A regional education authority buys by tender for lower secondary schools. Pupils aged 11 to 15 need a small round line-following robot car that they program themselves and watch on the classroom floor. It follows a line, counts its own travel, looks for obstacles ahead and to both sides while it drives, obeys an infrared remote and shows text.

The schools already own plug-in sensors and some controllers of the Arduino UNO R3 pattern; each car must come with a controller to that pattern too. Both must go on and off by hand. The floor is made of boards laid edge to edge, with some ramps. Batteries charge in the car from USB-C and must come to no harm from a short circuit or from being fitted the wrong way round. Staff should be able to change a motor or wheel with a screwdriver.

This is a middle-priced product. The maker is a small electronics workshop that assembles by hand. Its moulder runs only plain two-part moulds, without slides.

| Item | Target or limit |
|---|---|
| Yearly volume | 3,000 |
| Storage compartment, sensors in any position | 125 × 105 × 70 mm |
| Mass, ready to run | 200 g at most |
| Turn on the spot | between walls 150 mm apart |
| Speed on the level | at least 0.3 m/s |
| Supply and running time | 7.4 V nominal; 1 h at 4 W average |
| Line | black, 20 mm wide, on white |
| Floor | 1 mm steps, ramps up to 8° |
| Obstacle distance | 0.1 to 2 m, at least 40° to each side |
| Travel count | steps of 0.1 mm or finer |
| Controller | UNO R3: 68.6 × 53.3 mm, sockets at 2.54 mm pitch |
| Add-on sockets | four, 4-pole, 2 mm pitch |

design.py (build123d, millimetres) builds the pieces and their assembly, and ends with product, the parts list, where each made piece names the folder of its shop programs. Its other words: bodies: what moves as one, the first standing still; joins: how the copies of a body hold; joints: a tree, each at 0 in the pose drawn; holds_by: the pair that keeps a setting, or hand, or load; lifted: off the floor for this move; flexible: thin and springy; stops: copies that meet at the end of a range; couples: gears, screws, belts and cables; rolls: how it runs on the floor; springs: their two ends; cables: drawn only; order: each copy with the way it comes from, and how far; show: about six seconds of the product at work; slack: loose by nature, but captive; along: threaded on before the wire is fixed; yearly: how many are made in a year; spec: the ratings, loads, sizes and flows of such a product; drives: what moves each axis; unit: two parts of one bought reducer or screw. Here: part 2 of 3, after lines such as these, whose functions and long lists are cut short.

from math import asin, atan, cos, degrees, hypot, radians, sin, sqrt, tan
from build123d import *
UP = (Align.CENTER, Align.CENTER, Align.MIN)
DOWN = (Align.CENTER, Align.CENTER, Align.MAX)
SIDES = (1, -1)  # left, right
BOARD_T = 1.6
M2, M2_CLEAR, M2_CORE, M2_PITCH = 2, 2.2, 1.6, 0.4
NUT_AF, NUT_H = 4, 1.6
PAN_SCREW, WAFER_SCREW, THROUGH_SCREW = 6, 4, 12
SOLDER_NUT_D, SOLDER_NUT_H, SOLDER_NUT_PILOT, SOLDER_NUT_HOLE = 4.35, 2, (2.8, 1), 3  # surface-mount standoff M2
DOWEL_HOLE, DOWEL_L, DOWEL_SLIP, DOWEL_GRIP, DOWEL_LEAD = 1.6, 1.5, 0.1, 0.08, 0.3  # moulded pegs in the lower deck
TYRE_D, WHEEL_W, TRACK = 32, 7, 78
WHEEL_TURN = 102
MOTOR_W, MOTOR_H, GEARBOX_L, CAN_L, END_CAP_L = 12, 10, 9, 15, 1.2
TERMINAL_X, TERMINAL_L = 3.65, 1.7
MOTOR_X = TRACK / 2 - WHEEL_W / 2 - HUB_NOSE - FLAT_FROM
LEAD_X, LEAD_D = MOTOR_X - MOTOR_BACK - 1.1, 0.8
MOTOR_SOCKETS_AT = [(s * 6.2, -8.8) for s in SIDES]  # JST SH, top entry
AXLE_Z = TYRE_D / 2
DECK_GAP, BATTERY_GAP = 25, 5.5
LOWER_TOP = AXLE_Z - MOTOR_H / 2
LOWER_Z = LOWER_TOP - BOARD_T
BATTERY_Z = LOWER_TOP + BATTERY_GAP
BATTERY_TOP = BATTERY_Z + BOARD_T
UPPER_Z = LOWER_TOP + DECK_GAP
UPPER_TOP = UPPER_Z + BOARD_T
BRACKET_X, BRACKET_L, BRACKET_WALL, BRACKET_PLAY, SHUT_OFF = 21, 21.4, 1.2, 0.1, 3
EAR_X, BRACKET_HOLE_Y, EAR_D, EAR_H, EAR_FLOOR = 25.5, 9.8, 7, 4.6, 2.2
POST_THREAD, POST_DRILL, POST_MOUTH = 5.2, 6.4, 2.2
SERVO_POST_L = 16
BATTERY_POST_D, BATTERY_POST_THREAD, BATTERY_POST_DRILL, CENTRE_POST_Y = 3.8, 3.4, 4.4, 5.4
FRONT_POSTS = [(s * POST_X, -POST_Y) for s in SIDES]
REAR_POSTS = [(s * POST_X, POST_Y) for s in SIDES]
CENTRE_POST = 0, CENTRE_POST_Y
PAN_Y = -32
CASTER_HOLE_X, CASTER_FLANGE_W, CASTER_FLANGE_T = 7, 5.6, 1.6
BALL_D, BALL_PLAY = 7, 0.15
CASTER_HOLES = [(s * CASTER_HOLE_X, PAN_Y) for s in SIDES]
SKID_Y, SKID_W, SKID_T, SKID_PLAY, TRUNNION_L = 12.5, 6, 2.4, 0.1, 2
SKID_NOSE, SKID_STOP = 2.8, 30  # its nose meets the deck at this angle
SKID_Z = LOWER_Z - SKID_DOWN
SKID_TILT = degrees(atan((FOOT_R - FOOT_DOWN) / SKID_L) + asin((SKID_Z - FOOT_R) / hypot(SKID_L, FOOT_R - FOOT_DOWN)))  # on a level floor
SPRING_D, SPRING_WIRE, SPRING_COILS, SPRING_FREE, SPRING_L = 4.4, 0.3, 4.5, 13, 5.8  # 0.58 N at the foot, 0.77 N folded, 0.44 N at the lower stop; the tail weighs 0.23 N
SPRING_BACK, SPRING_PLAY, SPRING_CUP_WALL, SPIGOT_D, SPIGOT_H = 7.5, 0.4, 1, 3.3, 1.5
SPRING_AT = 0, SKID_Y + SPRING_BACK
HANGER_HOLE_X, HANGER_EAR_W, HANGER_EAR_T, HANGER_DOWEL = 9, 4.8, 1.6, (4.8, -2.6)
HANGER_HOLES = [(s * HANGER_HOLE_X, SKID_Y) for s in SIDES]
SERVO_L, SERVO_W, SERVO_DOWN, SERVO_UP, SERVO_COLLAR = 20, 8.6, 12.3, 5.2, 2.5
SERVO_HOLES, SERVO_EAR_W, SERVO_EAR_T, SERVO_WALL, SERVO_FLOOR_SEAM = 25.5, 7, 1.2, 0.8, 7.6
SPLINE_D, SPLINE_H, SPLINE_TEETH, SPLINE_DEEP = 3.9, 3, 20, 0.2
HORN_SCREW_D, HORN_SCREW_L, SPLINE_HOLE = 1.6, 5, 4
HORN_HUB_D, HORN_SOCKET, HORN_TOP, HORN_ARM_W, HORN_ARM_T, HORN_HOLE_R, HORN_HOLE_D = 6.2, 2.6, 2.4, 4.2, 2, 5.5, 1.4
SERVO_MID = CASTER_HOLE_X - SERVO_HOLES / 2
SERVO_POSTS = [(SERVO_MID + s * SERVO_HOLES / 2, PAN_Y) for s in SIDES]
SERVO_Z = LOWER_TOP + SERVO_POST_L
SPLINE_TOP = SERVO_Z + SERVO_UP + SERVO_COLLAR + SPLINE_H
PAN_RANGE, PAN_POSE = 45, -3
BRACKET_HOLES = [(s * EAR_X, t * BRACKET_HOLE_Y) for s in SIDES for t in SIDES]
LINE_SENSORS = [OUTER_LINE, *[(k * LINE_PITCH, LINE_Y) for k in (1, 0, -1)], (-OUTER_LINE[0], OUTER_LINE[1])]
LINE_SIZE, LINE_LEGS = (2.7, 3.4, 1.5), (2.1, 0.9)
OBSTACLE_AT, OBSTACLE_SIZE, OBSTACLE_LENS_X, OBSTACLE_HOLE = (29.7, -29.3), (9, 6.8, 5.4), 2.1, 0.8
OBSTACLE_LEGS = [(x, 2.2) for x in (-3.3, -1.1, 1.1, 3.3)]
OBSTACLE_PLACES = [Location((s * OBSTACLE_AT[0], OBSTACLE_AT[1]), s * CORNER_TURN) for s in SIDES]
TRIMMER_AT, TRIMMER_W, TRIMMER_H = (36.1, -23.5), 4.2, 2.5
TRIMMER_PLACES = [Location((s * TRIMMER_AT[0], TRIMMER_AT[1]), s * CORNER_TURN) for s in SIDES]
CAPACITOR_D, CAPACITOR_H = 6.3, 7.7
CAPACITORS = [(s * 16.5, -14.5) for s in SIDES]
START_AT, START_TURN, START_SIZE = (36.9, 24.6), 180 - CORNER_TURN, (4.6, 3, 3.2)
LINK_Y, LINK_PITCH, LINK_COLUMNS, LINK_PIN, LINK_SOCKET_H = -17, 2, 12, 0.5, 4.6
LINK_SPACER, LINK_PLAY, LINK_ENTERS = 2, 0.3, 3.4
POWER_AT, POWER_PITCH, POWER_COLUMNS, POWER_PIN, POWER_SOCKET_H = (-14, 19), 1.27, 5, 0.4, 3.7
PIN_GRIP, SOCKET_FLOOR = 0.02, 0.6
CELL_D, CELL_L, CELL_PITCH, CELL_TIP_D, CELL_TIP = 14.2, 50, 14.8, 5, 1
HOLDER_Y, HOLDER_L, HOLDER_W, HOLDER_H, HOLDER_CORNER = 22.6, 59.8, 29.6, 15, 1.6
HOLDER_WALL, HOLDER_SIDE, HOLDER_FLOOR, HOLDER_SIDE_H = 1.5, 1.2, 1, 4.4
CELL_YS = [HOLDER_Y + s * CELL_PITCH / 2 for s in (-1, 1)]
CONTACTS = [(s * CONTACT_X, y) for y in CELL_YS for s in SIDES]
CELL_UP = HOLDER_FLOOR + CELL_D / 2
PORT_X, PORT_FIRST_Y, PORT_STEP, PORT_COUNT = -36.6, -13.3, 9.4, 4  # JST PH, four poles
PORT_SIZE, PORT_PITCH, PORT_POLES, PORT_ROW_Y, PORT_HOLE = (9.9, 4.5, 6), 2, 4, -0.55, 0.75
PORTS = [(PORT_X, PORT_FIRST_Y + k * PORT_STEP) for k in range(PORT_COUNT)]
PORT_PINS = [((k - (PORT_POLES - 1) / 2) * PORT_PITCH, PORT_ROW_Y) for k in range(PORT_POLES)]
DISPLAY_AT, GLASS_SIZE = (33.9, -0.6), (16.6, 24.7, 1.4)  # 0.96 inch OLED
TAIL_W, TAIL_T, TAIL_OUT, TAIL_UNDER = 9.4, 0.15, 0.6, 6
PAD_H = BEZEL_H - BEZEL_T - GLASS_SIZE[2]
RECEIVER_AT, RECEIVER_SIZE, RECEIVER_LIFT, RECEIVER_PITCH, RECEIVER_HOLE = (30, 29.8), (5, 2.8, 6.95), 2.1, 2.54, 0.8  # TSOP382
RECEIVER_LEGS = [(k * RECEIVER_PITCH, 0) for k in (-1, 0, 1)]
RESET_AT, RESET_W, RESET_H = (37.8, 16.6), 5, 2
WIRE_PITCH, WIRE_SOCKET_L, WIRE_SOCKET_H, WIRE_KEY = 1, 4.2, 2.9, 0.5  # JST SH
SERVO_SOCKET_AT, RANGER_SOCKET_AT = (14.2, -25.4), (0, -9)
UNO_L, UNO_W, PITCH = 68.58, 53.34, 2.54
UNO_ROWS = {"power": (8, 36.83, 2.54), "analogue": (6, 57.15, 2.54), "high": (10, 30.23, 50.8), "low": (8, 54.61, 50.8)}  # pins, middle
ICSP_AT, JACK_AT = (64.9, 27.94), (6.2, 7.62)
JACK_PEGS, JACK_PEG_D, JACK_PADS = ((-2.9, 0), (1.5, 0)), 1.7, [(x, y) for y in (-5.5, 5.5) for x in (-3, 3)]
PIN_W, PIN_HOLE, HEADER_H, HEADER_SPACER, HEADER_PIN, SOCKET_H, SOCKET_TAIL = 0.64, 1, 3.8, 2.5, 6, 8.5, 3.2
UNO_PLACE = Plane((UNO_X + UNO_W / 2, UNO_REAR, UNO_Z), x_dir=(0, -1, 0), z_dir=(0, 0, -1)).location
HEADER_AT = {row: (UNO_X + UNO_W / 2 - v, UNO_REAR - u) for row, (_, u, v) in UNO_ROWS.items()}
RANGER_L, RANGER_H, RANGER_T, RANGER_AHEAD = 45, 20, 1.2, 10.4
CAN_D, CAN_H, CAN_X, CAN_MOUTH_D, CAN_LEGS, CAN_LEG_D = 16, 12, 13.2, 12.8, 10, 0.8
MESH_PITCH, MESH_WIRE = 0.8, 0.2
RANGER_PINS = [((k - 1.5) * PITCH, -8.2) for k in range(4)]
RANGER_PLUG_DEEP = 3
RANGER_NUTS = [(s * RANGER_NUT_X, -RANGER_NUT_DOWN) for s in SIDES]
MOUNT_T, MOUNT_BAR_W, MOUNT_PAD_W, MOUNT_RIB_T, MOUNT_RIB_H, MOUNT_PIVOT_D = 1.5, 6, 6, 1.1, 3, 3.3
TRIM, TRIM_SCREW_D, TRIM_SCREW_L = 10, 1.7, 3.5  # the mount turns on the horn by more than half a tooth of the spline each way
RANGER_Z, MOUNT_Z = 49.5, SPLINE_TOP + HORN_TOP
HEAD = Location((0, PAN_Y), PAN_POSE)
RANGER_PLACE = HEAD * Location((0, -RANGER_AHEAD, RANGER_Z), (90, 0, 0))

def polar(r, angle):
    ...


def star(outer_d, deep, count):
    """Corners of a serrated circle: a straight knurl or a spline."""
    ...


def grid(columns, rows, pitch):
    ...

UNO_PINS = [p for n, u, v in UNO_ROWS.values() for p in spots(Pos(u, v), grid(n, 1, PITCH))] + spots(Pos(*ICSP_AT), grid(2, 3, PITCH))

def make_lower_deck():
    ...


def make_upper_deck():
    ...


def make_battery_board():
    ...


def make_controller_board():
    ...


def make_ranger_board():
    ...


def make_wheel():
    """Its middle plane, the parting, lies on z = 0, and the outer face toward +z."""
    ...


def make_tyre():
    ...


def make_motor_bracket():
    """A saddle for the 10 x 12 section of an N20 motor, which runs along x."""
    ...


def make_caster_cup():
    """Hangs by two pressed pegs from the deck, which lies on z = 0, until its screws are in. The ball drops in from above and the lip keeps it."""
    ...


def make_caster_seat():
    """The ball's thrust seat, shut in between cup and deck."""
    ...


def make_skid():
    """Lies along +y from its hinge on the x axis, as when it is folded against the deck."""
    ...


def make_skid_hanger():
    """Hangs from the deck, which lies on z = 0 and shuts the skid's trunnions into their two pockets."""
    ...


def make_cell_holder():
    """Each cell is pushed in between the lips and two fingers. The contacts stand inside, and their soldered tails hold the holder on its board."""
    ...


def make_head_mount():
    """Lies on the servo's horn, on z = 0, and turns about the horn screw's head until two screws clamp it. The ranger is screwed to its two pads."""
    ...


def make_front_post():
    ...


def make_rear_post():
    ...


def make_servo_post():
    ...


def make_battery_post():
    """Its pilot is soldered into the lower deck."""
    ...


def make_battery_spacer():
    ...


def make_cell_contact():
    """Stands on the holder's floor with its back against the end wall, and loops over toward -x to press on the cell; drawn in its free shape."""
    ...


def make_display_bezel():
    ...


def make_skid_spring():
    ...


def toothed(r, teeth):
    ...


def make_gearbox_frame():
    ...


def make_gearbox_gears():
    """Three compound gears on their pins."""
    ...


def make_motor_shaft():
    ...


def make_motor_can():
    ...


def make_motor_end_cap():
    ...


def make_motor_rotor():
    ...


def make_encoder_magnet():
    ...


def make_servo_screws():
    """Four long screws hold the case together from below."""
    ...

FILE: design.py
def make_servo_case():
    top, end, screws = SERVO_UP + SERVO_COLLAR, SERVO_MID + SERVO_L / 2, make_servo_screws()
    with BuildPart() as case:
        with BuildSketch(Plane.XY.offset(-SERVO_DOWN)):
            with Locations((SERVO_MID, 0)):
                RectangleRounded(SERVO_L, SERVO_W, 1)
        extrude(amount=SERVO_DOWN + SERVO_UP)
        chamfer(case.faces().sort_by(Axis.Z)[0].edges() + case.faces().sort_by(Axis.Z)[-1].edges(), 0.3)
        with BuildSketch(Plane.XY.offset(-SERVO_FLOOR_SEAM), Plane.XY.offset(-0.2)):
            with Locations((SERVO_MID, 0)):
                Rectangle(SERVO_L + 1, SERVO_W + 1)
                RectangleRounded(SERVO_L - 0.3, SERVO_W - 0.3, 0.9, mode=Mode.SUBTRACT)
        extrude(amount=0.2, mode=Mode.SUBTRACT)  # seams between floor, middle and lid
        with BuildSketch():
            with Locations((SERVO_MID, 0)):
                SlotCenterToCenter(SERVO_HOLES, SERVO_EAR_W)
                with GridLocations(SERVO_HOLES, 0, 2, 1):
                    Circle(M2_CLEAR / 2, mode=Mode.SUBTRACT)
        extrude(amount=SERVO_EAR_T)
        with BuildSketch(Plane.XY.offset(SERVO_UP)):
            Circle(SERVO_W / 2 - 0.4)
            SlotCenterPoint((-2.6, 0), (0, 0), 4)
        extrude(amount=SERVO_COLLAR)
        with Locations((SERVO_MID, 0, SERVO_WALL - SERVO_DOWN)):
            Box(SERVO_L - 2 * SERVO_WALL, SERVO_W - 2 * SERVO_WALL, SERVO_DOWN - SERVO_WALL, align=UP, mode=Mode.SUBTRACT)  # motor room
        with Locations((SERVO_MID, 0, SERVO_WALL)):
            Box(SERVO_L - 2 * SERVO_WALL, SERVO_W - 2 * SERVO_WALL, SERVO_UP - 2 * SERVO_WALL, align=UP, mode=Mode.SUBTRACT)  # gear room
        with Locations((0, 0, top)):
            Hole(SPLINE_D / 2 + 0.03, top - SERVO_WALL)
        with Locations((end, 1.9, 1.2 - SERVO_DOWN)):
            Box(2 * SERVO_WALL + 0.4, 4, 1.8, mode=Mode.SUBTRACT)  # the lead's way out
        add(screws, mode=Mode.SUBTRACT)
    return case.part


def make_servo_works():
    """Motor, potentiometer and control board, seen through the case."""
    with BuildPart() as works:
        with Locations((-11.4, 0, 0)):
            Cylinder(3, 10, align=DOWN)
        Cylinder(3, 4, align=DOWN)
        with Locations((-6.4, 0, -10)):
            Box(15, 6.4, 0.8, align=DOWN)
    return works.part


def make_servo_gears():
    """Reduction gears, seen through the case."""
    with BuildPart() as gears:
        for x, z, high, r, teeth in ((-11.4, 0, 1.2, 1.1, 9), (-7, 0, 1, 3.2, 30), (-7, 1, 1, 1.3, 11), (-7, 2, 0.8, 3, 28), (-4.6, 2, 1.5, 1.2, 10)):
            extrude(Pos(x, 0, SERVO_WALL + z) * toothed(r, teeth), amount=high)
    return gears.part


def make_servo_output():
    top = SERVO_UP + SERVO_COLLAR
    with BuildPart() as output:
        extrude(Pos(0, 0, SERVO_UP - SERVO_WALL - 1.5) * toothed(3.3, 30), amount=1.45)
        with Locations((0, 0, SERVO_WALL + 0.05)):
            Cylinder(SPLINE_D / 2, top - SERVO_WALL - 0.05, align=UP)
        with BuildSketch(Plane.XY.offset(top)):
            Polygon(*star(SPLINE_D, SPLINE_DEEP, SPLINE_TEETH), align=None)
        extrude(amount=SPLINE_H)
        with Locations((0, 0, top + SPLINE_H)):
            Hole(HORN_SCREW_D / 2, SPLINE_HOLE)
    return output.part


def make_servo_horn():
    """Two arms, as it comes with the servo; the top of the spline lies on z = 0."""
    with BuildPart() as horn:
        with BuildSketch(Plane.XY.offset(HORN_TOP)):
            SlotCenterToCenter(2 * HORN_HOLE_R, HORN_ARM_W)
            with GridLocations(2 * HORN_HOLE_R, 0, 2, 1):
                Circle(HORN_HOLE_D / 2, mode=Mode.SUBTRACT)
        extrude(amount=-HORN_ARM_T)
        with Locations((0, 0, HORN_TOP)):
            Cylinder(HORN_HUB_D / 2, HORN_TOP + HORN_SOCKET, align=DOWN)
            Hole(HORN_SCREW_D / 2 + 0.1)
        with BuildSketch():
            Polygon(*star(SPLINE_D + 0.04, SPLINE_DEEP, SPLINE_TEETH), align=None)  # 20-tooth servo spline
        extrude(amount=-HORN_SOCKET, mode=Mode.SUBTRACT)
        with Locations((0, 0, -HORN_SOCKET)):
            Cone(SPLINE_D / 2 + 0.2, SPLINE_D / 2 - SPLINE_DEEP - 0.1, 0.5, align=UP, mode=Mode.SUBTRACT)
    return horn.part


def make_servo_label():
    with BuildPart() as label:
        with Locations((SERVO_MID, -SERVO_W / 2 - 0.05, -4.7)):
            Box(15.2, 0.1, 10.2)
    return label.part


# Bought: connectors; each stands on z = 0


def socket_strip(columns, rows, pitch, pin, high, lift=0.0):
    with BuildPart() as strip:
        with Locations((0, 0, lift)):
            Box(columns * pitch, rows * pitch + 0.4 * (rows > 1), high - lift, align=UP)
        with BuildSketch(Plane.XY.offset(high)):
            with Locations(*grid(columns, rows, pitch)):
                Rectangle(pin - PIN_GRIP, pin - PIN_GRIP)
        extrude(amount=SOCKET_FLOOR + lift - high, mode=Mode.SUBTRACT)
        with BuildSketch(Plane.XY.offset(high)):
            with Locations(*grid(columns, rows, pitch)):
                Rectangle(2 * pin, 2 * pin)
        extrude(amount=-0.6 * pin, taper=45, mode=Mode.SUBTRACT)  # leads the pin in
        if not lift:
            with Locations(*grid(columns, rows, pitch)):
                Box(pin - PIN_GRIP, pin / 2 - PIN_GRIP, SOCKET_FLOOR, align=UP, mode=Mode.SUBTRACT)  # grips the contact's tail
    return strip.part


def gull_feet(columns, pitch, wide, reach, high):
    with BuildPart() as feet:
        with GridLocations(pitch, reach + pitch / 2, columns, 2):
            Box(wide, reach - pitch / 2, high, align=UP)
    return feet.part


def header_strips(columns, rows, pitch, pin, levels, thick):
    with BuildPart() as strips:
        with BuildSketch(*[Plane.XY.offset(z) for z in levels]):
            with GridLocations(pitch, 0, columns, 1):
                Rectangle(pitch, rows * pitch)
            with GridLocations(pitch, rows * pitch, columns + 1, 2):
                RegularPolygon(pitch / 7, 4, mode=Mode.SUBTRACT)  # where the strip breaks
            with Locations(*grid(columns, rows, pitch)):
                Rectangle(pin - PIN_GRIP, pin - PIN_GRIP, mode=Mode.SUBTRACT)
        extrude(amount=thick)
    return strips.part


def header_pins(columns, rows, pitch, pin, length, foot):
    """Surface-mount pins; their feet point to each side in turn."""
    with BuildPart() as pins:
        for k, (x, y) in enumerate(grid(columns, rows, pitch)):
            with Locations((x, y)):
                Box(pin, pin, length, align=UP)
            with Locations((x, y + (1 if k % 2 else -1) * foot / 2)):
                Box(pin, foot, pin, align=UP)
    return pins.part


def socket_tails(columns):
    with BuildPart() as tails:
        with Locations((0, 0, SOCKET_FLOOR)), Locations(*grid(columns, 1, PITCH)):
            Box(PIN_W, PIN_W / 2, SOCKET_TAIL + SOCKET_FLOOR, align=DOWN)
    return tails.part


def through_pins(places, above, below):
    with BuildPart() as pins:
        with Locations(*[(*p, -below) for p in places]):
            Box(PIN_W, PIN_W, above + below, align=UP)
    return pins.part


def solder_fillets(places, way):
    with BuildPart() as fillets:
        with Locations(*places):
            Cone(0.95, 0.5, 0.9, align=UP, rotation=(0 if way > 0 else 180, 0, 0))
            Box(PIN_W, PIN_W, 3, mode=Mode.SUBTRACT)
    return fillets.part


def make_deck_socket():
    return socket_strip(LINK_COLUMNS, 2, LINK_PITCH, LINK_PIN, LINK_SOCKET_H, 0.2)


def make_deck_socket_feet():
    return gull_feet(LINK_COLUMNS, LINK_PITCH, LINK_PIN, 3.6, 0.2)


def make_deck_header():
    return header_strips(LINK_COLUMNS, 2, LINK_PITCH, LINK_PIN, (0.8, DECK_GAP - LINK_SOCKET_H - LINK_PLAY - LINK_SPACER), LINK_SPACER)


def make_deck_header_pins():
    return header_pins(LINK_COLUMNS, 2, LINK_PITCH, LINK_PIN, DECK_GAP - LINK_SOCKET_H + LINK_ENTERS, 2)


def make_battery_socket():
    return socket_strip(POWER_COLUMNS, 2, POWER_PITCH, POWER_PIN, POWER_SOCKET_H, 0.2)


def make_battery_socket_feet():
    return gull_feet(POWER_COLUMNS, POWER_PITCH, POWER_PIN, 2.4, 0.2)


def make_battery_header():
    return header_strips(POWER_COLUMNS, 2, POWER_PITCH, POWER_PIN, (0.5,), 1)


def make_battery_header_pins():
    return header_pins(POWER_COLUMNS, 2, POWER_PITCH, POWER_PIN, BATTERY_GAP - 1.2, 2)


def make_port():
    wide, deep, high = PORT_SIZE
    with BuildPart() as port:
        Box(wide, deep, high, align=UP)
        with Locations((0, 0, 1.4)):
            Box(wide - 1, deep - 1, high, align=UP, mode=Mode.SUBTRACT)
        with Locations((0, deep / 2, 2.4)):
            Box(wide - 4.9, 1.2, high, align=UP, mode=Mode.SUBTRACT)  # takes the plug's key
        with Locations((0, -0.3, high)):
            Box(wide, 1, 2, align=DOWN, mode=Mode.SUBTRACT)
        with Locations((0, -deep / 2, high)), GridLocations(PORT_PITCH, 0, PORT_POLES - 1, 1):
            Box(0.8, 1.2, 0.4, align=DOWN, mode=Mode.SUBTRACT)
        with Locations(*PORT_PINS):
            Box(0.5, 0.5, 2 * high, mode=Mode.SUBTRACT)
    return port.part


def make_port_pins():
    with BuildPart() as pins:
        with Locations((0, 0, -3)), Locations(*PORT_PINS):
            Box(0.5, 0.5, PORT_SIZE[2] + 2.5, align=UP)
    return pins.part


def wire_socket(poles, top_entry=False):
    """Its mouth is toward -y; a top-entry socket stands on its back."""
    with BuildPart() as socket:
        Box((poles + 2) * WIRE_PITCH, WIRE_SOCKET_L, WIRE_SOCKET_H, align=UP)
        with Locations((0, -1, WIRE_SOCKET_H / 2)):
            Box((poles + 1) * WIRE_PITCH - PIN_GRIP, WIRE_SOCKET_L, 1.9 - PIN_GRIP, mode=Mode.SUBTRACT)
            with Locations((0, 0, -WIRE_KEY)):
                Box((poles + 1) * WIRE_PITCH + WIRE_KEY, WIRE_SOCKET_L, WIRE_KEY, mode=Mode.SUBTRACT)  # takes the plug's keys
        with Locations((0, WIRE_SOCKET_L / 2 - 0.1, -0.8) if top_entry else (0, WIRE_SOCKET_L / 2 + 0.3)), GridLocations(WIRE_PITCH, 0, poles, 1):
            Box(0.2, *((0.2, 0.8) if top_entry else (0.8, 0.2)), align=UP)
    return socket.part


def wire_plug(poles):
    with BuildPart() as plug:
        with Locations((0, WIRE_SOCKET_L / 2 - 1, WIRE_SOCKET_H / 2)):
            Box((poles + 1) * WIRE_PITCH, 4.4, 1.9, align=(Align.CENTER, Align.MAX, Align.CENTER))
            with Locations((0, 0, -WIRE_KEY)):
                Box((poles + 1) * WIRE_PITCH + WIRE_KEY - 0.1, 4, WIRE_KEY - 0.1, align=(Align.CENTER, Align.MAX, Align.CENTER))  # keys
        with Locations((0, -WIRE_SOCKET_L / 2 - 0.8, WIRE_SOCKET_H / 2)):
            Box((poles + 2) * WIRE_PITCH, 0.8, 2.5)  # finger grip
    return plug.part


def make_ranger_plug():
    """Board-in crimp housing on the ranger's back."""
    with BuildPart() as plug:
        with Locations((0, RANGER_PINS[0][1])):
            Box(len(RANGER_PINS) * PITCH, PITCH, RANGER_PLUG_DEEP, align=DOWN)
    return plug.part


def make_barrel_jack():
    """5.5 x 2.1 DC socket with its mouth toward -x."""
    with BuildPart() as jack:
        with Locations((-6.2, 0)):
            Box(3.4, 9, 11, align=UP)
        with BuildSketch(Plane.YZ.offset(-4.5)):
            Rectangle(8.6, 6.5, align=(Align.CENTER, Align.MIN))
            with Locations((0, 6.5)):
                Circle(4.2)
        extrude(amount=10.6)
        with BuildSketch(Plane.YZ.offset(6.1)):
            SlotCenterPoint((0, 4.5), (0, 6.5), 4.4)
        extrude(amount=0.4)  # the centre pin's strap
        with Locations((6.5, 0, 6.5)):
            Cylinder(1.2, 0.6, rotation=(0, 90, 0))  # and its rivet
        with BuildSketch(Plane.YZ.offset(-7.9)):
            with Locations((0, 6.5)):
                Circle(3.15)
                Circle(1, mode=Mode.SUBTRACT)
        extrude(amount=9, mode=Mode.SUBTRACT)
        with Locations(*JACK_PADS):
            Box(2, 2.6, 0.3, align=UP)
        with Locations(*JACK_PEGS):
            Cylinder(JACK_PEG_D / 2 - 0.1, 1, align=DOWN)
    return jack.part


# Bought: sensors and other parts that stand on the boards


def make_transducer_can():
    with BuildPart() as can:
        with BuildSketch(Plane.XZ) as section:
            Polygon((0, 0), (CAN_D / 2 + 0.15, 0), (CAN_D / 2 + 0.15, 0.6), (CAN_D / 2, 0.7), (CAN_D / 2, CAN_H), (CAN_MOUTH_D / 2, CAN_H), (CAN_MOUTH_D / 2, CAN_H - 0.4),
                    (CAN_D / 2 - 0.4, CAN_H - 0.4), (CAN_D / 2 - 0.4, 1), (0, 1), align=None)
            fillet(section.vertices().group_by(Axis.Y)[-1].sort_by(Axis.X)[-1], 0.5)
        revolve(axis=Axis.Z)
        with GridLocations(0, CAN_LEGS, 1, 2):
            Cylinder(CAN_LEG_D / 2, RANGER_T + 1, align=DOWN)
    return can.part


def make_transducer_mesh():
    count = int(CAN_MOUTH_D / MESH_PITCH) + 1
    with BuildPart() as mesh:
        with BuildSketch(Plane.XZ):
            Polygon((0, 1), (CAN_D / 2 - 0.4, 1), (CAN_D / 2 - 0.4, CAN_H - 0.4), (CAN_MOUTH_D / 2 + 0.1, CAN_H - 0.4), (CAN_MOUTH_D / 2 + 0.1, 4), (0, 4), align=None)
        revolve(axis=Axis.Z)  # black liner
        with BuildSketch(Plane.XY.offset(CAN_H - 0.4)):
            with GridLocations(MESH_PITCH, 0, count, 1):
                Rectangle(MESH_WIRE, CAN_D)
            with GridLocations(0, MESH_PITCH, 1, count):
                Rectangle(CAN_D, MESH_WIRE)
            Circle(CAN_MOUTH_D / 2 + 0.3, mode=Mode.INTERSECT)
        extrude(amount=-MESH_WIRE)
    return mesh.part


def make_transducer_cone():
    with BuildPart() as cone:
        with BuildSketch(Plane.XZ):
            Polygon((0, 4), (5.2, 4), (5.2, 6.6), (0.8, 6.6), (0.8, 7), (3.6, 8.8), (3.5, 9), (0.5, 7.3), (0, 7.3), align=None)
        revolve(axis=Axis.Z)
    return cone.part


def make_obstacle_sensor():
    """Emitter and detector look toward -y."""
    wide, deep, high = OBSTACLE_SIZE
    with BuildPart() as sensor:
        Box(wide, deep, high, align=UP)
        with Locations((0, 0.9, high)):
            Box(wide - 2, deep - 3, 0.3, align=DOWN, mode=Mode.SUBTRACT)
            Box(wide - 3, deep / 4, 0.3, align=DOWN)
            Cylinder(0.4, 0.15, align=UP)  # the gate's pip
        with Locations(Plane.XZ.offset(deep / 2)), Locations(*[(s * OBSTACLE_LENS_X, high / 2) for s in SIDES]):
            Hole(1.55, 2.2)
            with Locations((0, 0, -1.9)):
                Sphere(1.35)
        with Locations(*OBSTACLE_LEGS):
            Box(0.45, 0.45, BOARD_T + 0.8, align=DOWN)
    return sensor.part


def make_line_sensor():
    with BuildPart() as sensor:
        Box(*LINE_SIZE, align=UP)
        with Locations((0, 0, LINE_SIZE[2])), GridLocations(0, 2 * LINE_LEGS[1], 1, 2):
            Box(1.7, 1.1, 0.2, align=DOWN, mode=Mode.SUBTRACT)  # windows
        with GridLocations(2 * LINE_LEGS[0] - 0.5, 2 * LINE_LEGS[1], 2, 2):
            Box(1.2, 0.5, 0.2, align=UP)
    return sensor.part


def make_trimmer():
    with BuildPart() as trimmer:
        Box(TRIMMER_W, TRIMMER_W, TRIMMER_H, align=UP)
        with Locations((0, 0, TRIMMER_H)):
            Cylinder(1.35, 0.3, align=DOWN, mode=Mode.SUBTRACT)
            Cylinder(1.15, 0.3, align=DOWN)
            Box(2, 0.5, 0.5, align=DOWN, mode=Mode.SUBTRACT)  # the rotor's slot
        with Locations((0, -TRIMMER_W / 2, 1.2)):
            Box(1.8, 0.3, 1.2, mode=Mode.SUBTRACT)
    return trimmer.part


def make_capacitor():
    with BuildPart() as capacitor:
        with BuildSketch() as base:
            Rectangle(CAPACITOR_D + 0.3, CAPACITOR_D + 0.3)
            chamfer(base.vertices().group_by(Axis.X)[0], 1.1)
        extrude(amount=0.6)
        with BuildSketch(Plane.XZ) as section:
            Rectangle(CAPACITOR_D / 2, CAPACITOR_H, align=(Align.MIN, Align.MIN))
            fillet(section.vertices().group_by(Axis.Y)[-1].sort_by(Axis.X)[-1], 0.5)
            with Locations((CAPACITOR_D / 2 + 0.2, 1.7)):
                Circle(0.5, mode=Mode.SUBTRACT)  # the rolled seal
        revolve(axis=Axis.Z)
    return capacitor.part


def make_start_button():
    """Side-push switch with its plunger toward -y."""
    wide, deep, high = START_SIZE
    with BuildPart() as button:
        Box(wide, deep, high, align=UP)
        with Locations((0, -deep / 2, high / 2)):
            Box(2.4, 2, 1.4)
        with GridLocations(wide, 0, 2, 1):
            Box(1, 1.2, 0.2, align=UP)
    return button.part


def make_reset_button():
    with BuildPart() as button:
        with BuildSketch() as body:
            Rectangle(RESET_W, RESET_W)
            chamfer(body.vertices(), 0.7)
        extrude(amount=RESET_H)
        with Locations((0, 0, RESET_H)):
            Cylinder(1.4, 1, align=UP)
        with GridLocations(RESET_W + 0.4, 3, 2, 2):
            Box(1, 0.6, 0.2, align=UP)
    return button.part


def make_remote_receiver():
    wide, deep, high = RECEIVER_SIZE
    with BuildPart() as receiver:
        with Locations((0, 0, RECEIVER_LIFT)):
            Box(wide, deep, high, align=UP)
        with Locations((0, deep / 2, RECEIVER_LIFT + 0.6 * high)):
            Sphere(2, arc_size1=0, rotation=(-90, 0, 0), align=UP)  # the lens looks to the rear
    return receiver.part


def make_receiver_legs():
    with BuildPart() as legs:
        with Locations((0, 0, RECEIVER_LIFT)), GridLocations(RECEIVER_PITCH - 0.6, 0, len(RECEIVER_LEGS), 1):
            Box(0.5, 0.4, RECEIVER_LIFT - 0.2, align=DOWN)
        with Locations(*RECEIVER_LEGS):
            Box(1.4, 0.4, 0.7, align=UP)  # shoulders
            Box(0.5, 0.4, BOARD_T + 0.8, align=DOWN)
    return legs.part


def make_display_glass():
    with BuildPart() as glass:
        with Locations((0, 0, PAD_H)):
            Box(*GLASS_SIZE, align=UP)
    return glass.part


def make_display_tail():
    edge, high = GLASS_SIZE[0] / 2, PAD_H + GLASS_SIZE[2] - 0.3
    with BuildPart() as tail:
        with BuildSketch(Plane.XZ):
            with BuildLine():
                top = Line((edge, high), (edge + TAIL_OUT, high))
                loop = JernArc(top @ 1, top % 1, (high - TAIL_T / 2) / 2, -180)
                Line(loop @ 1, (edge - TAIL_UNDER, TAIL_T / 2))
            trace(line_width=TAIL_T)
        extrude(amount=TAIL_W / 2, both=True)
    return tail.part


def make_display_pad():
    """Adhesive foam between deck and glass."""
    with BuildPart() as pad:
        with Locations((-3.5, 0)):
            Box(8, 22, PAD_H, align=UP)
    return pad.part


def make_cell():
    with BuildPart() as cell:
        with Locations((0, 0, -CELL_L / 2)):
            Cylinder(CELL_D / 2, CELL_L - CELL_TIP, align=UP)
        fillet(cell.edges().filter_by(GeomType.CIRCLE), 0.5)
        Cylinder(CELL_TIP_D / 2, CELL_L)
    return cell.part


# Bought: fasteners


def screw(d, length, head_d, head_h, crown):
    with BuildPart() as part:
        Cylinder(head_d / 2, head_h, align=UP)
        fillet(part.edges().filter_by(GeomType.CIRCLE).sort_by(Axis.Z)[-1], crown)
        Cylinder(d / 2, length, align=DOWN)
        chamfer(part.edges().filter_by(GeomType.CIRCLE).sort_by(Axis.Z)[0], 0.12 * d)
        with BuildSketch(Plane.XY.offset(head_h)):
            Rectangle(d, d / 4)
            Rectangle(d / 4, d)
        extrude(amount=-0.4 * d, mode=Mode.SUBTRACT)  # cross recess
    return part.part


def make_nut():
    with BuildPart() as nut:
        with BuildSketch():
            RegularPolygon(NUT_AF / 2, 6, major_radius=False)
            Circle(M2 / 2, mode=Mode.SUBTRACT)
        extrude(amount=NUT_H)
    return nut.part


def make_solder_nut():
    with BuildPart() as nut:
        Cylinder(SOLDER_NUT_D / 2, SOLDER_NUT_H, align=UP)
        Cylinder(SOLDER_NUT_PILOT[0] / 2, SOLDER_NUT_PILOT[1], align=DOWN)
        with Locations((0, 0, SOLDER_NUT_H)):
            Hole(M2 / 2)
    return nut.part


def make_spring_spigot():
    with BuildPart() as spigot:
        Cylinder(SPIGOT_D / 2, SPIGOT_H, align=UP)
        chamfer(spigot.faces().sort_by(Axis.Z)[-1].edges(), DOWEL_LEAD)
        Hole(M2_CORE / 2)
    return spigot.part


def make_ball():
    with BuildPart() as ball:
        Sphere(BALL_D / 2)
    return ball.part


# Places

FLIP = Rot(180, 0, 0)
MOTORS = [Plane((s * MOTOR_X, 0, AXLE_Z), x_dir=(0, s, 0), z_dir=(s, 0, 0)).location for s in SIDES]
SHAFTS = [m * Rot(0, 0, WHEEL_TURN) for m in MOTORS]
WHEELS = [m * Pos(0, 0, TRACK / 2 - MOTOR_X) for m in SHAFTS]
SERVO = Pos(0, PAN_Y, SERVO_Z)
ON_LOWER, UNDER_LOWER, ON_UPPER, UNDER_UPPER, ON_UNO = Pos(0, 0, LOWER_TOP), Pos(0, 0, LOWER_Z), Pos(0, 0, UPPER_TOP), Pos(0, 0, UPPER_Z), UNO_PLACE * Pos(0, 0, BOARD_T)
HEADERS = {n: [ON_UPPER * Location(HEADER_AT[row], -90) for row in UNO_ROWS if UNO_ROWS[row][0] == n] for n in (6, 8, 10)}
SOCKETS = {n: [ON_UNO * Pos(u, v) for count, u, v in UNO_ROWS.values() if count == n] for n in (6, 8, 10)}
SERVO_SOCKET = UNDER_UPPER * Location(SERVO_SOCKET_AT, -90) * FLIP
RANGER_SOCKET = ON_UPPER * Pos(*RANGER_SOCKET_AT)
MOTOR_SOCKETS = [ON_LOWER * Pos(x, y - WIRE_SOCKET_H / 2, WIRE_SOCKET_L / 2) * Rot(-90, 0, 0) for x, y in MOTOR_SOCKETS_AT]
DISPLAY = ON_UPPER * Pos(*DISPLAY_AT)
CANS = [RANGER_PLACE * Pos(s * CAN_X, 0, RANGER_T) for s in SIDES]
SCREWS_FROM_BELOW = [(*p, LOWER_Z - under) for places, under in ((CASTER_HOLES, CASTER_FLANGE_T), (SERVO_POSTS[1:], 0), (HANGER_HOLES, HANGER_EAR_T), (BRACKET_HOLES, 0), (FRONT_POSTS, 0))
                     for p in places]

if __name__ == "__main__":
    frame, gears, shaft, can, end_cap, rotor, magnet = make_gearbox_frame(), make_gearbox_gears(), make_motor_shaft(), make_motor_can(), make_motor_end_cap(), make_motor_rotor(), make_encoder_magnet()
    wheel, tyre, bracket, motor_socket, motor_plug = make_wheel(), make_tyre(), make_motor_bracket(), wire_socket(2, top_entry=True), wire_plug(2)
    front_post, rear_post, servo_post, spacer = make_front_post(), make_rear_post(), make_servo_post(), make_battery_spacer()
    contact, cell, port, port_pins = make_cell_contact(), make_cell(), make_port(), make_port_pins()
    line_sensor, obstacle_sensor, trimmer, capacitor = make_line_sensor(), make_obstacle_sensor(), make_trimmer(), make_capacitor()
    transducer_can, mesh, cone = make_transducer_can(), make_transducer_mesh(), make_transducer_cone()
    pan_screw, through_screw, wafer_screw, nut = screw(M2, PAN_SCREW, 4, 1.6, 0.8), screw(M2, THROUGH_SCREW, 4, 1.6, 0.8), screw(M2, WAFER_SCREW, 4, 0.7, 0.3), make_nut()
    trim_screw, solder_nut = screw(TRIM_SCREW_D, TRIM_SCREW_L, 3.4, 0.9, 0.4), make_solder_nut()
    header = {n: header_strips(n, 1, PITCH, PIN_W, (HEADER_H - HEADER_SPACER,), HEADER_SPACER) for n in HEADERS}
    pins = {n: header_pins(n, 1, PITCH, PIN_W, HEADER_H + HEADER_PIN, 2.4) for n in HEADERS}
    socket = {n: socket_strip(n, 1, PITCH, PIN_W, SOCKET_H) for n in SOCKETS}
    tails = {n: socket_tails(n) for n in SOCKETS}
    assembly = Compound(children=[
        UNDER_LOWER * make_lower_deck(),  # Lower deck-1
        *[UNDER_LOWER * Pos(*p) * FLIP * line_sensor for p in LINE_SENSORS],  # Line sensor
        *[ON_LOWER * p * obstacle_sensor for p in OBSTACLE_PLACES],  # Obstacle sensor
        *[ON_LOWER * p * trimmer for p in TRIMMER_PLACES],  # Trimmer
        *[ON_LOWER * Location(p, -90) * capacitor for p in CAPACITORS],  # Capacitor
        ON_LOWER * Location(START_AT, START_TURN) * make_start_button(),  # Start button-1
        ON_LOWER * Pos(0, LINK_Y) * make_deck_socket(),  # Deck socket-1
        ON_LOWER * Pos(0, LINK_Y) * make_deck_socket_feet(),  # Deck socket feet-1
        ON_LOWER * Pos(*POWER_AT) * make_battery_socket(),  # Battery socket-1
        ON_LOWER * Pos(*POWER_AT) * make_battery_socket_feet(),  # Battery socket feet-1
        *[p * motor_socket for p in MOTOR_SOCKETS],  # Motor socket
        *[p * motor_plug for p in MOTOR_SOCKETS],  # Motor plug
        *[ON_LOWER * Pos(*p) * solder_nut for p in HANGER_HOLES],  # Solder nut
        UNDER_LOWER * Pos(*SPRING_AT) * FLIP * make_spring_spigot(),  # Spring spigot-1
        UNDER_LOWER * Pos(0, PAN_Y) * make_caster_cup(),  # Caster cup-1
        UNDER_LOWER * Pos(0, PAN_Y) * make_caster_seat(),  # Caster seat-1
        Pos(0, PAN_Y, BALL_D / 2) * make_ball(),  # Caster ball-1
        UNDER_LOWER * Pos(0, SKID_Y) * make_skid_hanger(),  # Skid hanger-1
        Location((0, SKID_Y, SKID_Z), (-SKID_TILT, 0, 0)) * make_skid(),  # Skid-1
        Pos(*SPRING_AT, LOWER_Z - SPRING_L) * make_skid_spring(),  # Skid spring-1
        *[m * frame for m in MOTORS],  # Gearbox frame
        *[m * gears for m in MOTORS],  # Gearbox gears
        *[m * can for m in MOTORS],  # Motor can
        *[m * end_cap for m in MOTORS],  # Motor end cap
        *[m * rotor for m in MOTORS],  # Motor rotor
        *[m * magnet for m in MOTORS],  # Encoder magnet
        *[m * shaft for m in SHAFTS],  # Motor shaft
        *[ON_LOWER * Rot(0, 0, turn) * Pos(BRACKET_X, 0) * bracket for turn in (0, 180)],  # Motor bracket
        *[w * wheel for w in WHEELS],  # Wheel
        *[w * tyre for w in WHEELS],  # Tyre
        *[ON_LOWER * Pos(*p) * front_post for p in FRONT_POSTS],  # Front post
        *[ON_LOWER * Pos(*p) * servo_post for p in SERVO_POSTS],  # Servo post
        ON_LOWER * Pos(*CENTRE_POST) * make_battery_post(),  # Battery post-1
        *[ON_LOWER * Pos(*p) * spacer for p in REAR_POSTS],  # Battery spacer
        *[Pos(*p, BATTERY_TOP) * rear_post for p in REAR_POSTS],  # Rear post
        Pos(0, 0, BATTERY_Z) * make_battery_board(),  # Battery board-1
        Pos(*POWER_AT, BATTERY_Z) * FLIP * make_battery_header(),  # Battery header-1

        Pos(*POWER_AT, BATTERY_Z) * FLIP * make_battery_header_pins(),  # Battery header pins-1
        Pos(0, HOLDER_Y, BATTERY_TOP) * make_cell_holder(),  # Cell holder-1
        *[Location((x, y, BATTERY_TOP + HOLDER_FLOOR), (0, 0, 0 if x > 0 else 180)) * contact for x, y in CONTACTS],  # Cell contact
        *[Location((0, y, BATTERY_TOP + CELL_UP), (0, 90 * s, 0)) * cell for y, s in zip(CELL_YS, (-1, 1))],  # Cell
        SERVO * make_servo_case(),  # Servo case-1
        SERVO * make_servo_screws(),  # Servo screws-1
        SERVO * make_servo_works(),  # Servo works-1
        SERVO * make_servo_gears(),  # Servo gears-1
        SERVO * make_servo_label(),  # Servo label-1
        HEAD * Pos(0, 0, SERVO_Z) * make_servo_output(),  # Servo output-1
        UNDER_UPPER * make_upper_deck(),  # Upper deck-1
        UNDER_UPPER * Pos(0, LINK_Y) * FLIP * make_deck_header(),  # Deck header-1
        UNDER_UPPER * Pos(0, LINK_Y) * FLIP * make_deck_header_pins(),  # Deck header pins-1
        *[p * header[6] for p in HEADERS[6]],  # Header 6
        *[p * pins[6] for p in HEADERS[6]],  # Header 6 pins
        *[p * header[8] for p in HEADERS[8]],  # Header 8
        *[p * pins[8] for p in HEADERS[8]],  # Header 8 pins
        *[p * header[10] for p in HEADERS[10]],  # Header 10
        *[p * pins[10] for p in HEADERS[10]],  # Header 10 pins
        *[ON_UPPER * Pos(*p) * port for p in PORTS],  # Port
        *[ON_UPPER * Pos(*p) * port_pins for p in PORTS],  # Port pins
        DISPLAY * make_display_pad(),  # Display pad-1
        DISPLAY * make_display_glass(),  # Display glass-1
        DISPLAY * make_display_tail(),  # Display tail-1
        DISPLAY * make_display_bezel(),  # Display bezel-1
        ON_UPPER * Pos(*RECEIVER_AT) * make_remote_receiver(),  # Remote receiver-1
        ON_UPPER * Pos(*RECEIVER_AT) * make_receiver_legs(),  # Receiver legs-1
        ON_UPPER * Pos(*RESET_AT) * make_reset_button(),  # Reset button-1
        SERVO_SOCKET * wire_socket(3),  # Servo socket-1
        SERVO_SOCKET * wire_plug(3),  # Servo plug-1
        RANGER_SOCKET * wire_socket(4),  # Ranger socket-1
        RANGER_SOCKET * wire_plug(4),  # Ranger plug-1
        HEAD * Pos(0, 0, SPLINE_TOP) * make_servo_horn(),  # Servo horn-1
        Pos(0, PAN_Y, MOUNT_Z) * screw(HORN_SCREW_D, HORN_SCREW_L, 3.2, 1.3, 0.6),  # Horn screw-1
        HEAD * Pos(0, 0, MOUNT_Z) * make_head_mount(),  # Head mount-1
        *[HEAD * Pos(s * HORN_HOLE_R, 0, MOUNT_Z + MOUNT_T) * trim_screw for s in SIDES],  # Trim screw
        RANGER_PLACE * make_ranger_board(),  # Ranger board-1
        *[RANGER_PLACE * Pos(*p) * FLIP * solder_nut for p in RANGER_NUTS],  # Solder nut
        *[p * transducer_can for p in CANS],  # Transducer can
        *[p * Rot(0, 0, turn) * mesh for p, turn in zip(CANS, (0, 35))],  # Transducer mesh
        *[p * cone for p in CANS],  # Transducer cone
        RANGER_PLACE * make_ranger_plug(),  # Ranger lead housing-1
        RANGER_PLACE * through_pins(RANGER_PINS, RANGER_T + 1.2, 0),  # Ranger lead pins-1
        RANGER_PLACE * Pos(0, 0, RANGER_T) * solder_fillets(RANGER_PINS, 1),  # Ranger solder-1
        UNO_PLACE * make_controller_board(),  # Controller board-1
        *[p * socket[6] for p in SOCKETS[6]],  # Socket 6
        *[p * tails[6] for p in SOCKETS[6]],  # Socket 6 tails
        *[p * socket[8] for p in SOCKETS[8]],  # Socket 8
        *[p * tails[8] for p in SOCKETS[8]],  # Socket 8 tails
        *[p * socket[10] for p in SOCKETS[10]],  # Socket 10
        *[p * tails[10] for p in SOCKETS[10]],  # Socket 10 tails
        ON_UNO * Location(ICSP_AT, 90) * header_strips(3, 2, PITCH, PIN_W, (0,), HEADER_SPACER),  # Programming header-1
        ON_UNO * Location(ICSP_AT, 90) * through_pins(grid(3, 2, PITCH), HEADER_SPACER + HEADER_PIN, SOCKET_TAIL),  # Programming pins-1
        ON_UNO * Pos(*JACK_AT) * make_barrel_jack(),  # Barrel jack-1
        UNO_PLACE * solder_fillets(UNO_PINS, -1),  # Controller solder-1
        *[Pos(*p) * FLIP * pan_screw for p in SCREWS_FROM_BELOW],  # Pan screw
        *[UNDER_LOWER * Pos(*p) * FLIP * through_screw for p in REAR_POSTS],  # Through screw
        Pos(*CENTRE_POST, BATTERY_TOP) * wafer_screw,  # Wafer screw-1
        *[Pos(*p, SERVO_Z + SERVO_EAR_T) * wafer_screw for p in SERVO_POSTS],  # Wafer screw
        *[RANGER_PLACE * Pos(*p, -SOLDER_NUT_H - MOUNT_T) * FLIP * wafer_screw for p in RANGER_NUTS],  # Wafer screw
        ON_LOWER * Pos(*CASTER_HOLES[1]) * nut,  # Nut-1
        *[Pos(*p, LOWER_TOP + EAR_FLOOR) * nut for p in BRACKET_HOLES],  # Nut
    ])


def copies(name, count):
    return [f"{name}-{k + 1}" for k in range(count)]


def bought(name, finish, material, grams, **more):
    return {"bought": name, "finish": finish, "material": material, "grams": grams, **more}


def thread(male, start, end, d=M2, pitch=M2_PITCH):
    return {"male": male, "d": d, "pitch": pitch, "from": [0, 0, start], "to": [0, 0, end]}


def put(names, way, travel=30):
    return {"put": names, "from": way, "travel": travel}


def servo_wire(k):
    """One of the three wires of the servo's flat lead: white, red, black."""
    shift, end = k * WIRE_PITCH, SERVO_MID + SERVO_L / 2
    return [["chassis", [end - 0.1, PAN_Y + 1.8 + shift, SERVO_Z - SERVO_DOWN + 1.4], [0.7, 0.55, -0.45]],
            ["chassis", [7.6, -28.2 + shift, LOWER_TOP + 2.2], [0.85, 0.2, -0.5]],
            ["chassis", [13, -27.4 + shift, LOWER_TOP + 1.4], [1, 0.15, 0.2]],
            ["chassis", [21.6, -25.8 + shift, LOWER_TOP + 7.4], [0.55, 0.1, 0.85]],
            ["chassis", [24, SERVO_SOCKET_AT[1] + shift, LOWER_TOP + 16.5], [0, 0, 1]],
            ["chassis", [SERVO_SOCKET_AT[0] + 3.4, SERVO_SOCKET_AT[1] + shift, UPPER_Z - WIRE_SOCKET_H / 2], [-1, 0, 0]]]


def ranger_wire(k):
    """From the ranger's back over the pan axis, in a slack bow, to its plug under the controller."""
    x, level = (k - 1.5) * WIRE_PITCH, RANGER_Z + RANGER_PINS[k][1]
    return [["head", list((RANGER_PLACE * Pos(*RANGER_PINS[k], -RANGER_PLUG_DEEP)).position), [0, 1, 0]],
            ["head", [x, PAN_Y - 0.5, level + 2.8], [0, 1, 0]],
            ["chassis", [x + 4.5, -19.5, UPPER_TOP + 2.4], [0, 1, -0.3]],
            ["chassis", [x, RANGER_SOCKET_AT[1] - 3.4, UPPER_TOP + WIRE_SOCKET_H / 2], [0, 1, 0]]]


def motor_wire(s, t):
    """From a motor's rear (t = 1) or front tag in a bow down into its plug."""
    x, y = MOTOR_SOCKETS_AT[SIDES.index(s)]
    tag, pin = (s * LEAD_X, t * TERMINAL_X), (x - s * t * WIRE_PITCH / 2, y)
    way, high = [pin[0] - tag[0], pin[1] - tag[1], 0], AXLE_Z + 0.7
    return [["chassis", [*tag, high], ABOVE],
            ["chassis", [tag[0] + way[0] / 2, tag[1] + way[1] / 2, high + hypot(*way) / 2], [v / hypot(*way) for v in way]],
            ["chassis", [*pin, LOWER_TOP + WIRE_SOCKET_L + 1.1], BELOW]]


MOTOR = "micro metal gear motor N20 with 100:1 spur gearbox and rear shaft, 6 V, 200 rpm, 0.7 A at stall"
HOBBY_SERVO = "digital hobby servo GH-S37D, 3.7 g, with potentiometer, 5 V, 0.05 N m"
TRANSDUCER = "ultrasonic transducer 16 x 12, 40 kHz"
OLED = "OLED display panel 0.96 inch, 128 x 64, SSD1306, 3.3 V"
PLASTIC, METAL, TIN = ("black plastic", "PBT"), ("gold", "brass"), ("tin", "brass")
ABOVE, BELOW, GAZE, BEHIND = [0, 0, 1], [0, 0, -1], [*polar(1, PAN_POSE - 90), 0], [*polar(1, PAN_POSE + 90), 0]
ROWS = [(n, k + 1) for n in HEADERS for k in range(len(HEADERS[n]))]
MOTOR_PARTS = "Gearbox frame", "Gearbox gears", "Motor can", "Motor end cap", "Motor rotor", "Motor shaft"
ON_LOWER_DECK = [*copies("Obstacle sensor", 2), *copies("Trimmer", 2), *copies("Capacitor", 2), "Start button-1", *copies("Motor socket", 2), *copies("Solder nut", 2), "Battery post-1"]
UNDER_LOWER_DECK = [*copies("Line sensor", 5), "Spring spigot-1"]
ON_UPPER_DECK = [*[[f"Header {n}-{k}", f"Header {n} pins-{k}"] for n, k in ROWS], *[[f"Port-{k + 1}", f"Port pins-{k + 1}"] for k in range(PORT_COUNT)],
                 ["Remote receiver-1", "Receiver legs-1"], ["Reset button-1"], ["Ranger socket-1"]]
ON_CONTROLLER = [*[[f"Socket {n}-{k}", f"Socket {n} tails-{k}"] for n, k in ROWS], ["Programming header-1", "Programming pins-1"], ["Barrel jack-1"]]
ON_RANGER = [[f"Transducer {part}-{k}" for part in ("cone", "mesh", "can")] for k in (1, 2)]
PAN_SCREWS, NUTS, WAFER_SCREWS = copies("Pan screw", len(SCREWS_FROM_BELOW)), copies("Nut", 5), copies("Wafer screw", 5)
RANGER_SOLDER_NUTS = copies("Solder nut", 4)[2:]
DECK_POSTS = [*copies("Front post", 2), *copies("Rear post", 2)]
WHEEL_SIDES = (("left", 1, 1), ("right", 2, -1))

product = {
    "name": "Round line-following robot car",
    "yearly": 3000,
    "pieces": {
        "Lower deck": {"folder": "lower_deck", "material": "FR4", "finish": "#17181c plastic"},
        "Upper deck": {"folder": "upper_deck", "material": "FR4", "finish": "#17181c plastic"},
        "Battery board": {"folder": "battery_board", "material": "FR4", "finish": "#17181c plastic"},
        "Controller board": {"folder": "controller_board", "material": "FR4", "finish": "#2a2c33 plastic"},
        "Ranger board": {"folder": "ranger_board", "material": "FR4", "finish": "#17181c plastic"},
        "Wheel": {"folder": "wheel", "material": "ABS", "finish": "#2b2b31 plastic"},
        "Tyre": {"folder": "tyre", "material": "rubber NR", "finish": "black rubber"},
        "Motor bracket": {"folder": "motor_bracket", "material": "ABS", "finish": "black plastic"},
        "Caster cup": {"folder": "caster_cup", "material": "acetal (POM)", "finish": "black plastic"},
        "Caster seat": {"folder": "caster_seat", "material": "acetal (POM)", "finish": "black plastic"},
        "Skid": {"folder": "skid", "material": "acetal (POM)", "finish": "black plastic"},
        "Skid hanger": {"folder": "skid_hanger", "material": "ABS", "finish": "black plastic"},
        "Skid spring": {"folder": "skid_spring", "material": "stainless steel 304", "finish": "steel"},
        "Cell holder": {"folder": "cell_holder", "material": "ABS", "finish": "black plastic"},
        "Head mount": {"folder": "head_mount", "material": "ABS", "finish": "black plastic"},
        "Front post": {"folder": "front_post", "material": "brass C360", "finish": "brass", "threads": [thread(False, 0, POST_THREAD)]},
        "Rear post": {"folder": "rear_post", "material": "brass C360", "finish": "brass", "threads": [thread(False, 0, POST_THREAD)]},
        "Servo post": {"folder": "servo_post", "material": "brass C360", "finish": "brass", "threads": [thread(False, 0, POST_THREAD), thread(False, SERVO_POST_L, SERVO_POST_L - POST_THREAD)]},
        "Battery post": {"folder": "battery_post", "material": "brass C360", "finish": "brass", "threads": [thread(False, BATTERY_GAP, BATTERY_GAP - BATTERY_POST_THREAD)]},
        "Battery spacer": {"folder": "battery_spacer", "material": "brass C360", "finish": "brass"},
        "Cell contact": {"folder": "cell_contact", "material": "spring steel", "finish": "nickel", "flexible": True},
        "Display bezel": {"folder": "display_bezel", "material": "steel DC01", "finish": "black paint"},
        "Gearbox frame": bought(MOTOR, "brass", "brass", 2.3),
        "Gearbox gears": bought(MOTOR, "steel", "steel", 0.5),
        "Motor can": bought(MOTOR, "zinc steel", "steel", 3.9),
        "Motor end cap": bought(MOTOR, "black plastic", "PA6", 0.3),
        "Motor rotor": bought(MOTOR, "copper", "steel", 2.1),
        "Motor shaft": bought(MOTOR, "steel", "steel", 0.9),
        "Encoder magnet": bought("encoder magnet disc 7 x 2, bore 1, 10 poles round its rim", "dark grey plastic", "bonded ferrite", 0.3),
        "Servo case": bought(HOBBY_SERVO, "#3f8fdc plastic", "PC", 1.2),
        "Servo screws": bought(HOBBY_SERVO, "steel", "steel", 0.3),
        "Servo works": bought(HOBBY_SERVO, "steel", "steel", 1.8),
        "Servo gears": bought(HOBBY_SERVO, "white plastic", "POM", 0.2),
        "Servo label": bought(HOBBY_SERVO, "white plastic", "PET", 0.02),
        "Servo output": bought(HOBBY_SERVO, "white plastic", "POM", 0.2, threads=[thread(False, SPLINE_TOP - SERVO_Z, SPLINE_TOP - SERVO_Z - SPLINE_HOLE, HORN_SCREW_D, 0.35)]),
        "Servo horn": bought("two-arm horn for a 3.9 mm spline of 20 teeth", "black plastic", "POM", 0.2),
        "Cell": bought("lithium-ion cell 14500, 3.7 V, 0.8 Ah", "#26283a plastic", "steel", 20),
        "Caster ball": {"bought": f"BALL {BALL_D}"},
        "Line sensor": bought("reflective infrared sensor ITR8307, all of one gain grade", "black plastic", "epoxy", 0.03),
        "Obstacle sensor": bought("reflective infrared sensor ST188", "black plastic", "PC", 0.4),
        "Trimmer": bought("trimmer potentiometer 4 mm, 10 kOhm, surface mount", "nickel", "steel", 0.1),
        "Capacitor": bought("aluminium electrolytic capacitor 220 uF 16 V, 6.3 x 7.7", "aluminium", "aluminium", 0.4),
        "Start button": bought("tactile switch 4.6 x 3, side push, surface mount", "nickel", "steel", 0.1),
        "Reset button": bought("tactile switch 5 x 5 x 3, surface mount", "nickel", "steel", 0.1),
        "Remote receiver": bought("infrared remote receiver TSOP38238, 38 kHz, 5 V", "black plastic", "epoxy", 0.2),
        "Receiver legs": bought("infrared remote receiver TSOP38238, 38 kHz, 5 V", *TIN, 0.03),
        "Display glass": bought(OLED, "#39465a plastic", "glass", 1.4),
        "Display tail": bought(OLED, "#d98a1f plastic", "polyimide", 0.05),
        "Display pad": bought("double-sided foam tape pad 8 x 22", "black plastic", "foam", 0.05),
        "Transducer can": bought(TRANSDUCER, "aluminium", "aluminium", 1),
        "Transducer mesh": bought(TRANSDUCER, "black plastic", "ABS", 0.8),
        "Transducer cone": bought(TRANSDUCER, "aluminium", "aluminium", 0.4),
        "Deck socket": bought("pin socket 2x12, 2 mm pitch, surface mount", *PLASTIC, 0.5),
        "Deck socket feet": bought("pin socket 2x12, 2 mm pitch, surface mount", *METAL, 0.05),
        "Deck header": bought("board stacking pin header 2x12, 2 mm pitch, surface mount", *PLASTIC, 0.5),
        "Deck header pins": bought("board stacking pin header 2x12, 2 mm pitch, surface mount", *TIN, 1.3),
        "Battery socket": bought("pin socket 2x5, 1.27 mm pitch, surface mount", *PLASTIC, 0.1),
        "Battery socket feet": bought("pin socket 2x5, 1.27 mm pitch, surface mount", *METAL, 0.012),
        "Battery header": bought("pin header 2x5, 1.27 mm pitch, surface mount", *PLASTIC, 0.03),
        "Battery header pins": bought("pin header 2x5, 1.27 mm pitch, surface mount", *METAL, 0.08),
        **{f"Header {n}": bought(f"pin header 1x{n}, 2.54 mm pitch, surface mount", *PLASTIC, 0.02 * n) for n in HEADERS},
        **{f"Header {n} pins": bought(f"pin header 1x{n}, 2.54 mm pitch, surface mount", *TIN, 0.04 * n) for n in HEADERS},
        **{f"Socket {n}": bought(f"pin socket 1x{n}, 2.54 mm pitch, 8.5 mm high", *PLASTIC, 0.08 * n) for n in SOCKETS},
        **{f"Socket {n} tails": bought(f"pin socket 1x{n}, 2.54 mm pitch, 8.5 mm high", *TIN, 0.005 * n) for n in SOCKETS},
        "Programming header": bought("pin header 2x3, 2.54 mm pitch", *PLASTIC, 0.12),
        "Programming pins": bought("pin header 2x3, 2.54 mm pitch", *METAL, 0.25),
        "Barrel jack": bought("DC socket 5.5 x 2.1, surface mount", *PLASTIC, 1.4),
        "Port": bought("JST PH header, 4 poles, top entry", *PLASTIC, 0.15),
        "Port pins": bought("JST PH header, 4 poles, top entry", *TIN, 0.07),
        "Motor socket": bought("keyed header of the JST SH type, 2 poles, top entry", "black plastic", "PA6", 0.05),
        "Motor plug": bought("keyed plug of the JST SH type, 2 poles", "black plastic", "PBT", 0.04),
        "Servo socket": bought("JST SH header, 3 poles, side entry", "white plastic", "PA6", 0.06),
        "Servo plug": bought("JST SH plug, 3 poles", "white plastic", "PBT", 0.05),
        "Ranger socket": bought("JST SH header, 4 poles, side entry", "white plastic", "PA6", 0.07),
        "Ranger plug": bought("JST SH plug, 4 poles", "white plastic", "PBT", 0.06),
        "Ranger lead housing": bought("board-in crimp connector, 4 poles, 2.54 mm pitch", *PLASTIC, 0.1),
        "Ranger lead pins": bought("board-in crimp connector, 4 poles, 2.54 mm pitch", *TIN, 0.03),
        "Controller solder": bought("solder SAC305, controller joints", "tin", "tin", 0.3),
        "Ranger solder": bought("solder SAC305, ranger joints", "tin", "tin", 0.04),
        "Pan screw": {"bought": f"ISO7045 M{M2}x{PAN_SCREW}", "finish": "blackened steel"},
        "Through screw": {"bought": f"ISO7045 M{M2}x{THROUGH_SCREW}", "finish": "blackened steel"},
        "Wafer screw": bought(f"wafer head screw M{M2}x{WAFER_SCREW}, cross recess", "blackened steel", "steel", 0.15, threads=[thread(True, 0, -WAFER_SCREW)]),
        "Horn screw": {"bought": f"ISO7045 M{HORN_SCREW_D}x{HORN_SCREW_L}", "finish": "blackened steel"},
        "Trim screw": bought(f"tapping screw for plastics {TRIM_SCREW_D} x {TRIM_SCREW_L}, cross recess", "blackened steel", "steel", 0.1, threads=[thread(True, 0, -TRIM_SCREW_L, TRIM_SCREW_D, -0.5)]),
        "Nut": {"bought": f"ISO4032 M{M2}", "finish": "blackened steel"},
        "Solder nut": bought(f"surface-mount standoff M{M2}, {SOLDER_NUT_D} x {SOLDER_NUT_H}, tinned", "tin", "steel", 0.2, threads=[thread(False, SOLDER_NUT_H, -SOLDER_NUT_PILOT[1])]),
        "Spring spigot": bought(f"surface-mount spacer {SPIGOT_D} x {SPIGOT_H}, tinned", "tin", "steel", 0.08),
    },
    "bodies": {
        "chassis": ["Lower deck-1"],
        **{f"{side} wheel": [f"Wheel-{k}", f"Tyre-{k}", f"Motor shaft-{k}"] for side, k, _ in WHEEL_SIDES},
        **{f"{side} rotor": [f"Motor rotor-{k}", f"Encoder magnet-{k}"] for side, k, _ in WHEEL_SIDES},
        "head": ["Servo output-1", "Servo horn-1", "Horn screw-1", "Head mount-1", *copies("Trim screw", 2), *WAFER_SCREWS[3:], *RANGER_SOLDER_NUTS,
                 "Ranger board-1", *ON_RANGER[0], *ON_RANGER[1], "Ranger lead housing-1", "Ranger lead pins-1", "Ranger solder-1"],
        "ball": ["Caster ball-1"],
        "skid": ["Skid-1"],
    },
    "joins": [
        *[[c, "Lower deck-1", "solder"] for c in (*UNDER_LOWER_DECK, *ON_LOWER_DECK, "Deck socket feet-1", "Battery socket feet-1")],
        *[[c, "Battery board-1", "solder"] for c in (*copies("Cell contact", 4), *copies("Battery spacer", 2), "Battery header pins-1")],
        *[[c, "Upper deck-1", "solder"] for c in (*[unit[-1] for unit in ON_UPPER_DECK], "Deck header pins-1", "Servo socket-1", "Display tail-1", "Display bezel-1", *DECK_POSTS)],
        *[[c, "Controller board-1", "solder"] for c in (*[unit[-1] for unit in ON_CONTROLLER], "Controller solder-1")],
        *[[c, "Ranger board-1", "solder"] for c in (*copies("Transducer can", 2), *RANGER_SOLDER_NUTS, "Ranger lead pins-1", "Ranger solder-1")],
        *[[f"Wheel-{k}", f"Motor shaft-{k}", "press"] for k in (1, 2)],
        *[[f"Wheel-{k}", f"Tyre-{k}", "press"] for k in (1, 2)],  # stretched over the rim's bead
        *[[f"Encoder magnet-{k}", f"Motor rotor-{k}", "press"] for k in (1, 2)],
        *[[f"Socket {n} tails-{k}", f"Socket {n}-{k}", "press"] for n, k in ROWS],
        ["Programming pins-1", "Programming header-1", "press"],
        ["Caster cup-1", "Lower deck-1", "press"],
        *[[c, f"Motor bracket-{k // 2 + 1}", "press"] for k, c in enumerate(NUTS[1:])],
        # The next six are plugs: sprung contacts grip them, and they pull out by hand
        *[[f"Header {n} pins-{k}", f"Socket {n}-{k}", "press"] for n, k in ROWS],
        ["Deck header pins-1", "Deck socket-1", "press"],
        ["Battery header pins-1", "Battery socket-1", "press"],
        *[[f"Motor plug-{k}", f"Motor socket-{k}", "press"] for k in (1, 2)],
        ["Servo plug-1", "Servo socket-1", "press"],
        ["Ranger plug-1", "Ranger socket-1", "press"],
        *[[c, "Cell holder-1", "snap"] for c in copies("Cell", 2)],
        ["Display pad-1", "Upper deck-1", "glue"],
        ["Display pad-1", "Display glass-1", "glue"],
    ],
    "joints": [
        *[{"name": f"{side} {part}", "type": "hinge", "on": "chassis", "moves": f"{side} {part}", "at": [s * x, 0, AXLE_Z], "axis": [1, 0, 0]}
          for side, _, s in WHEEL_SIDES for part, x in (("wheel", MOTOR_X), ("rotor", MOTOR_X - GEARBOX_L))],
        # The servo could turn further, but the ranger's corners would meet the controller.
        {"name": "pan", "type": "hinge", "on": "chassis", "moves": "head", "at": [0, PAN_Y, SERVO_Z + SERVO_UP], "axis": [0, 0, 1], "range": [-PAN_RANGE - PAN_POSE, PAN_RANGE - PAN_POSE]},
        # The ball rolls without end
        {"name": "caster", "type": "ball", "on": "chassis", "moves": "ball", "at": [0, PAN_Y, BALL_D / 2], "axis": [0, 0, 1], "range": [-180, 180], "slack": True},
        {"name": "skid", "type": "hinge", "on": "chassis", "moves": "skid", "at": [0, SKID_Y, SKID_Z], "axis": [1, 0, 0], "range": [SKID_TILT - SKID_STOP, SKID_TILT], "holds_by": "load", "lifted": True},
    ],
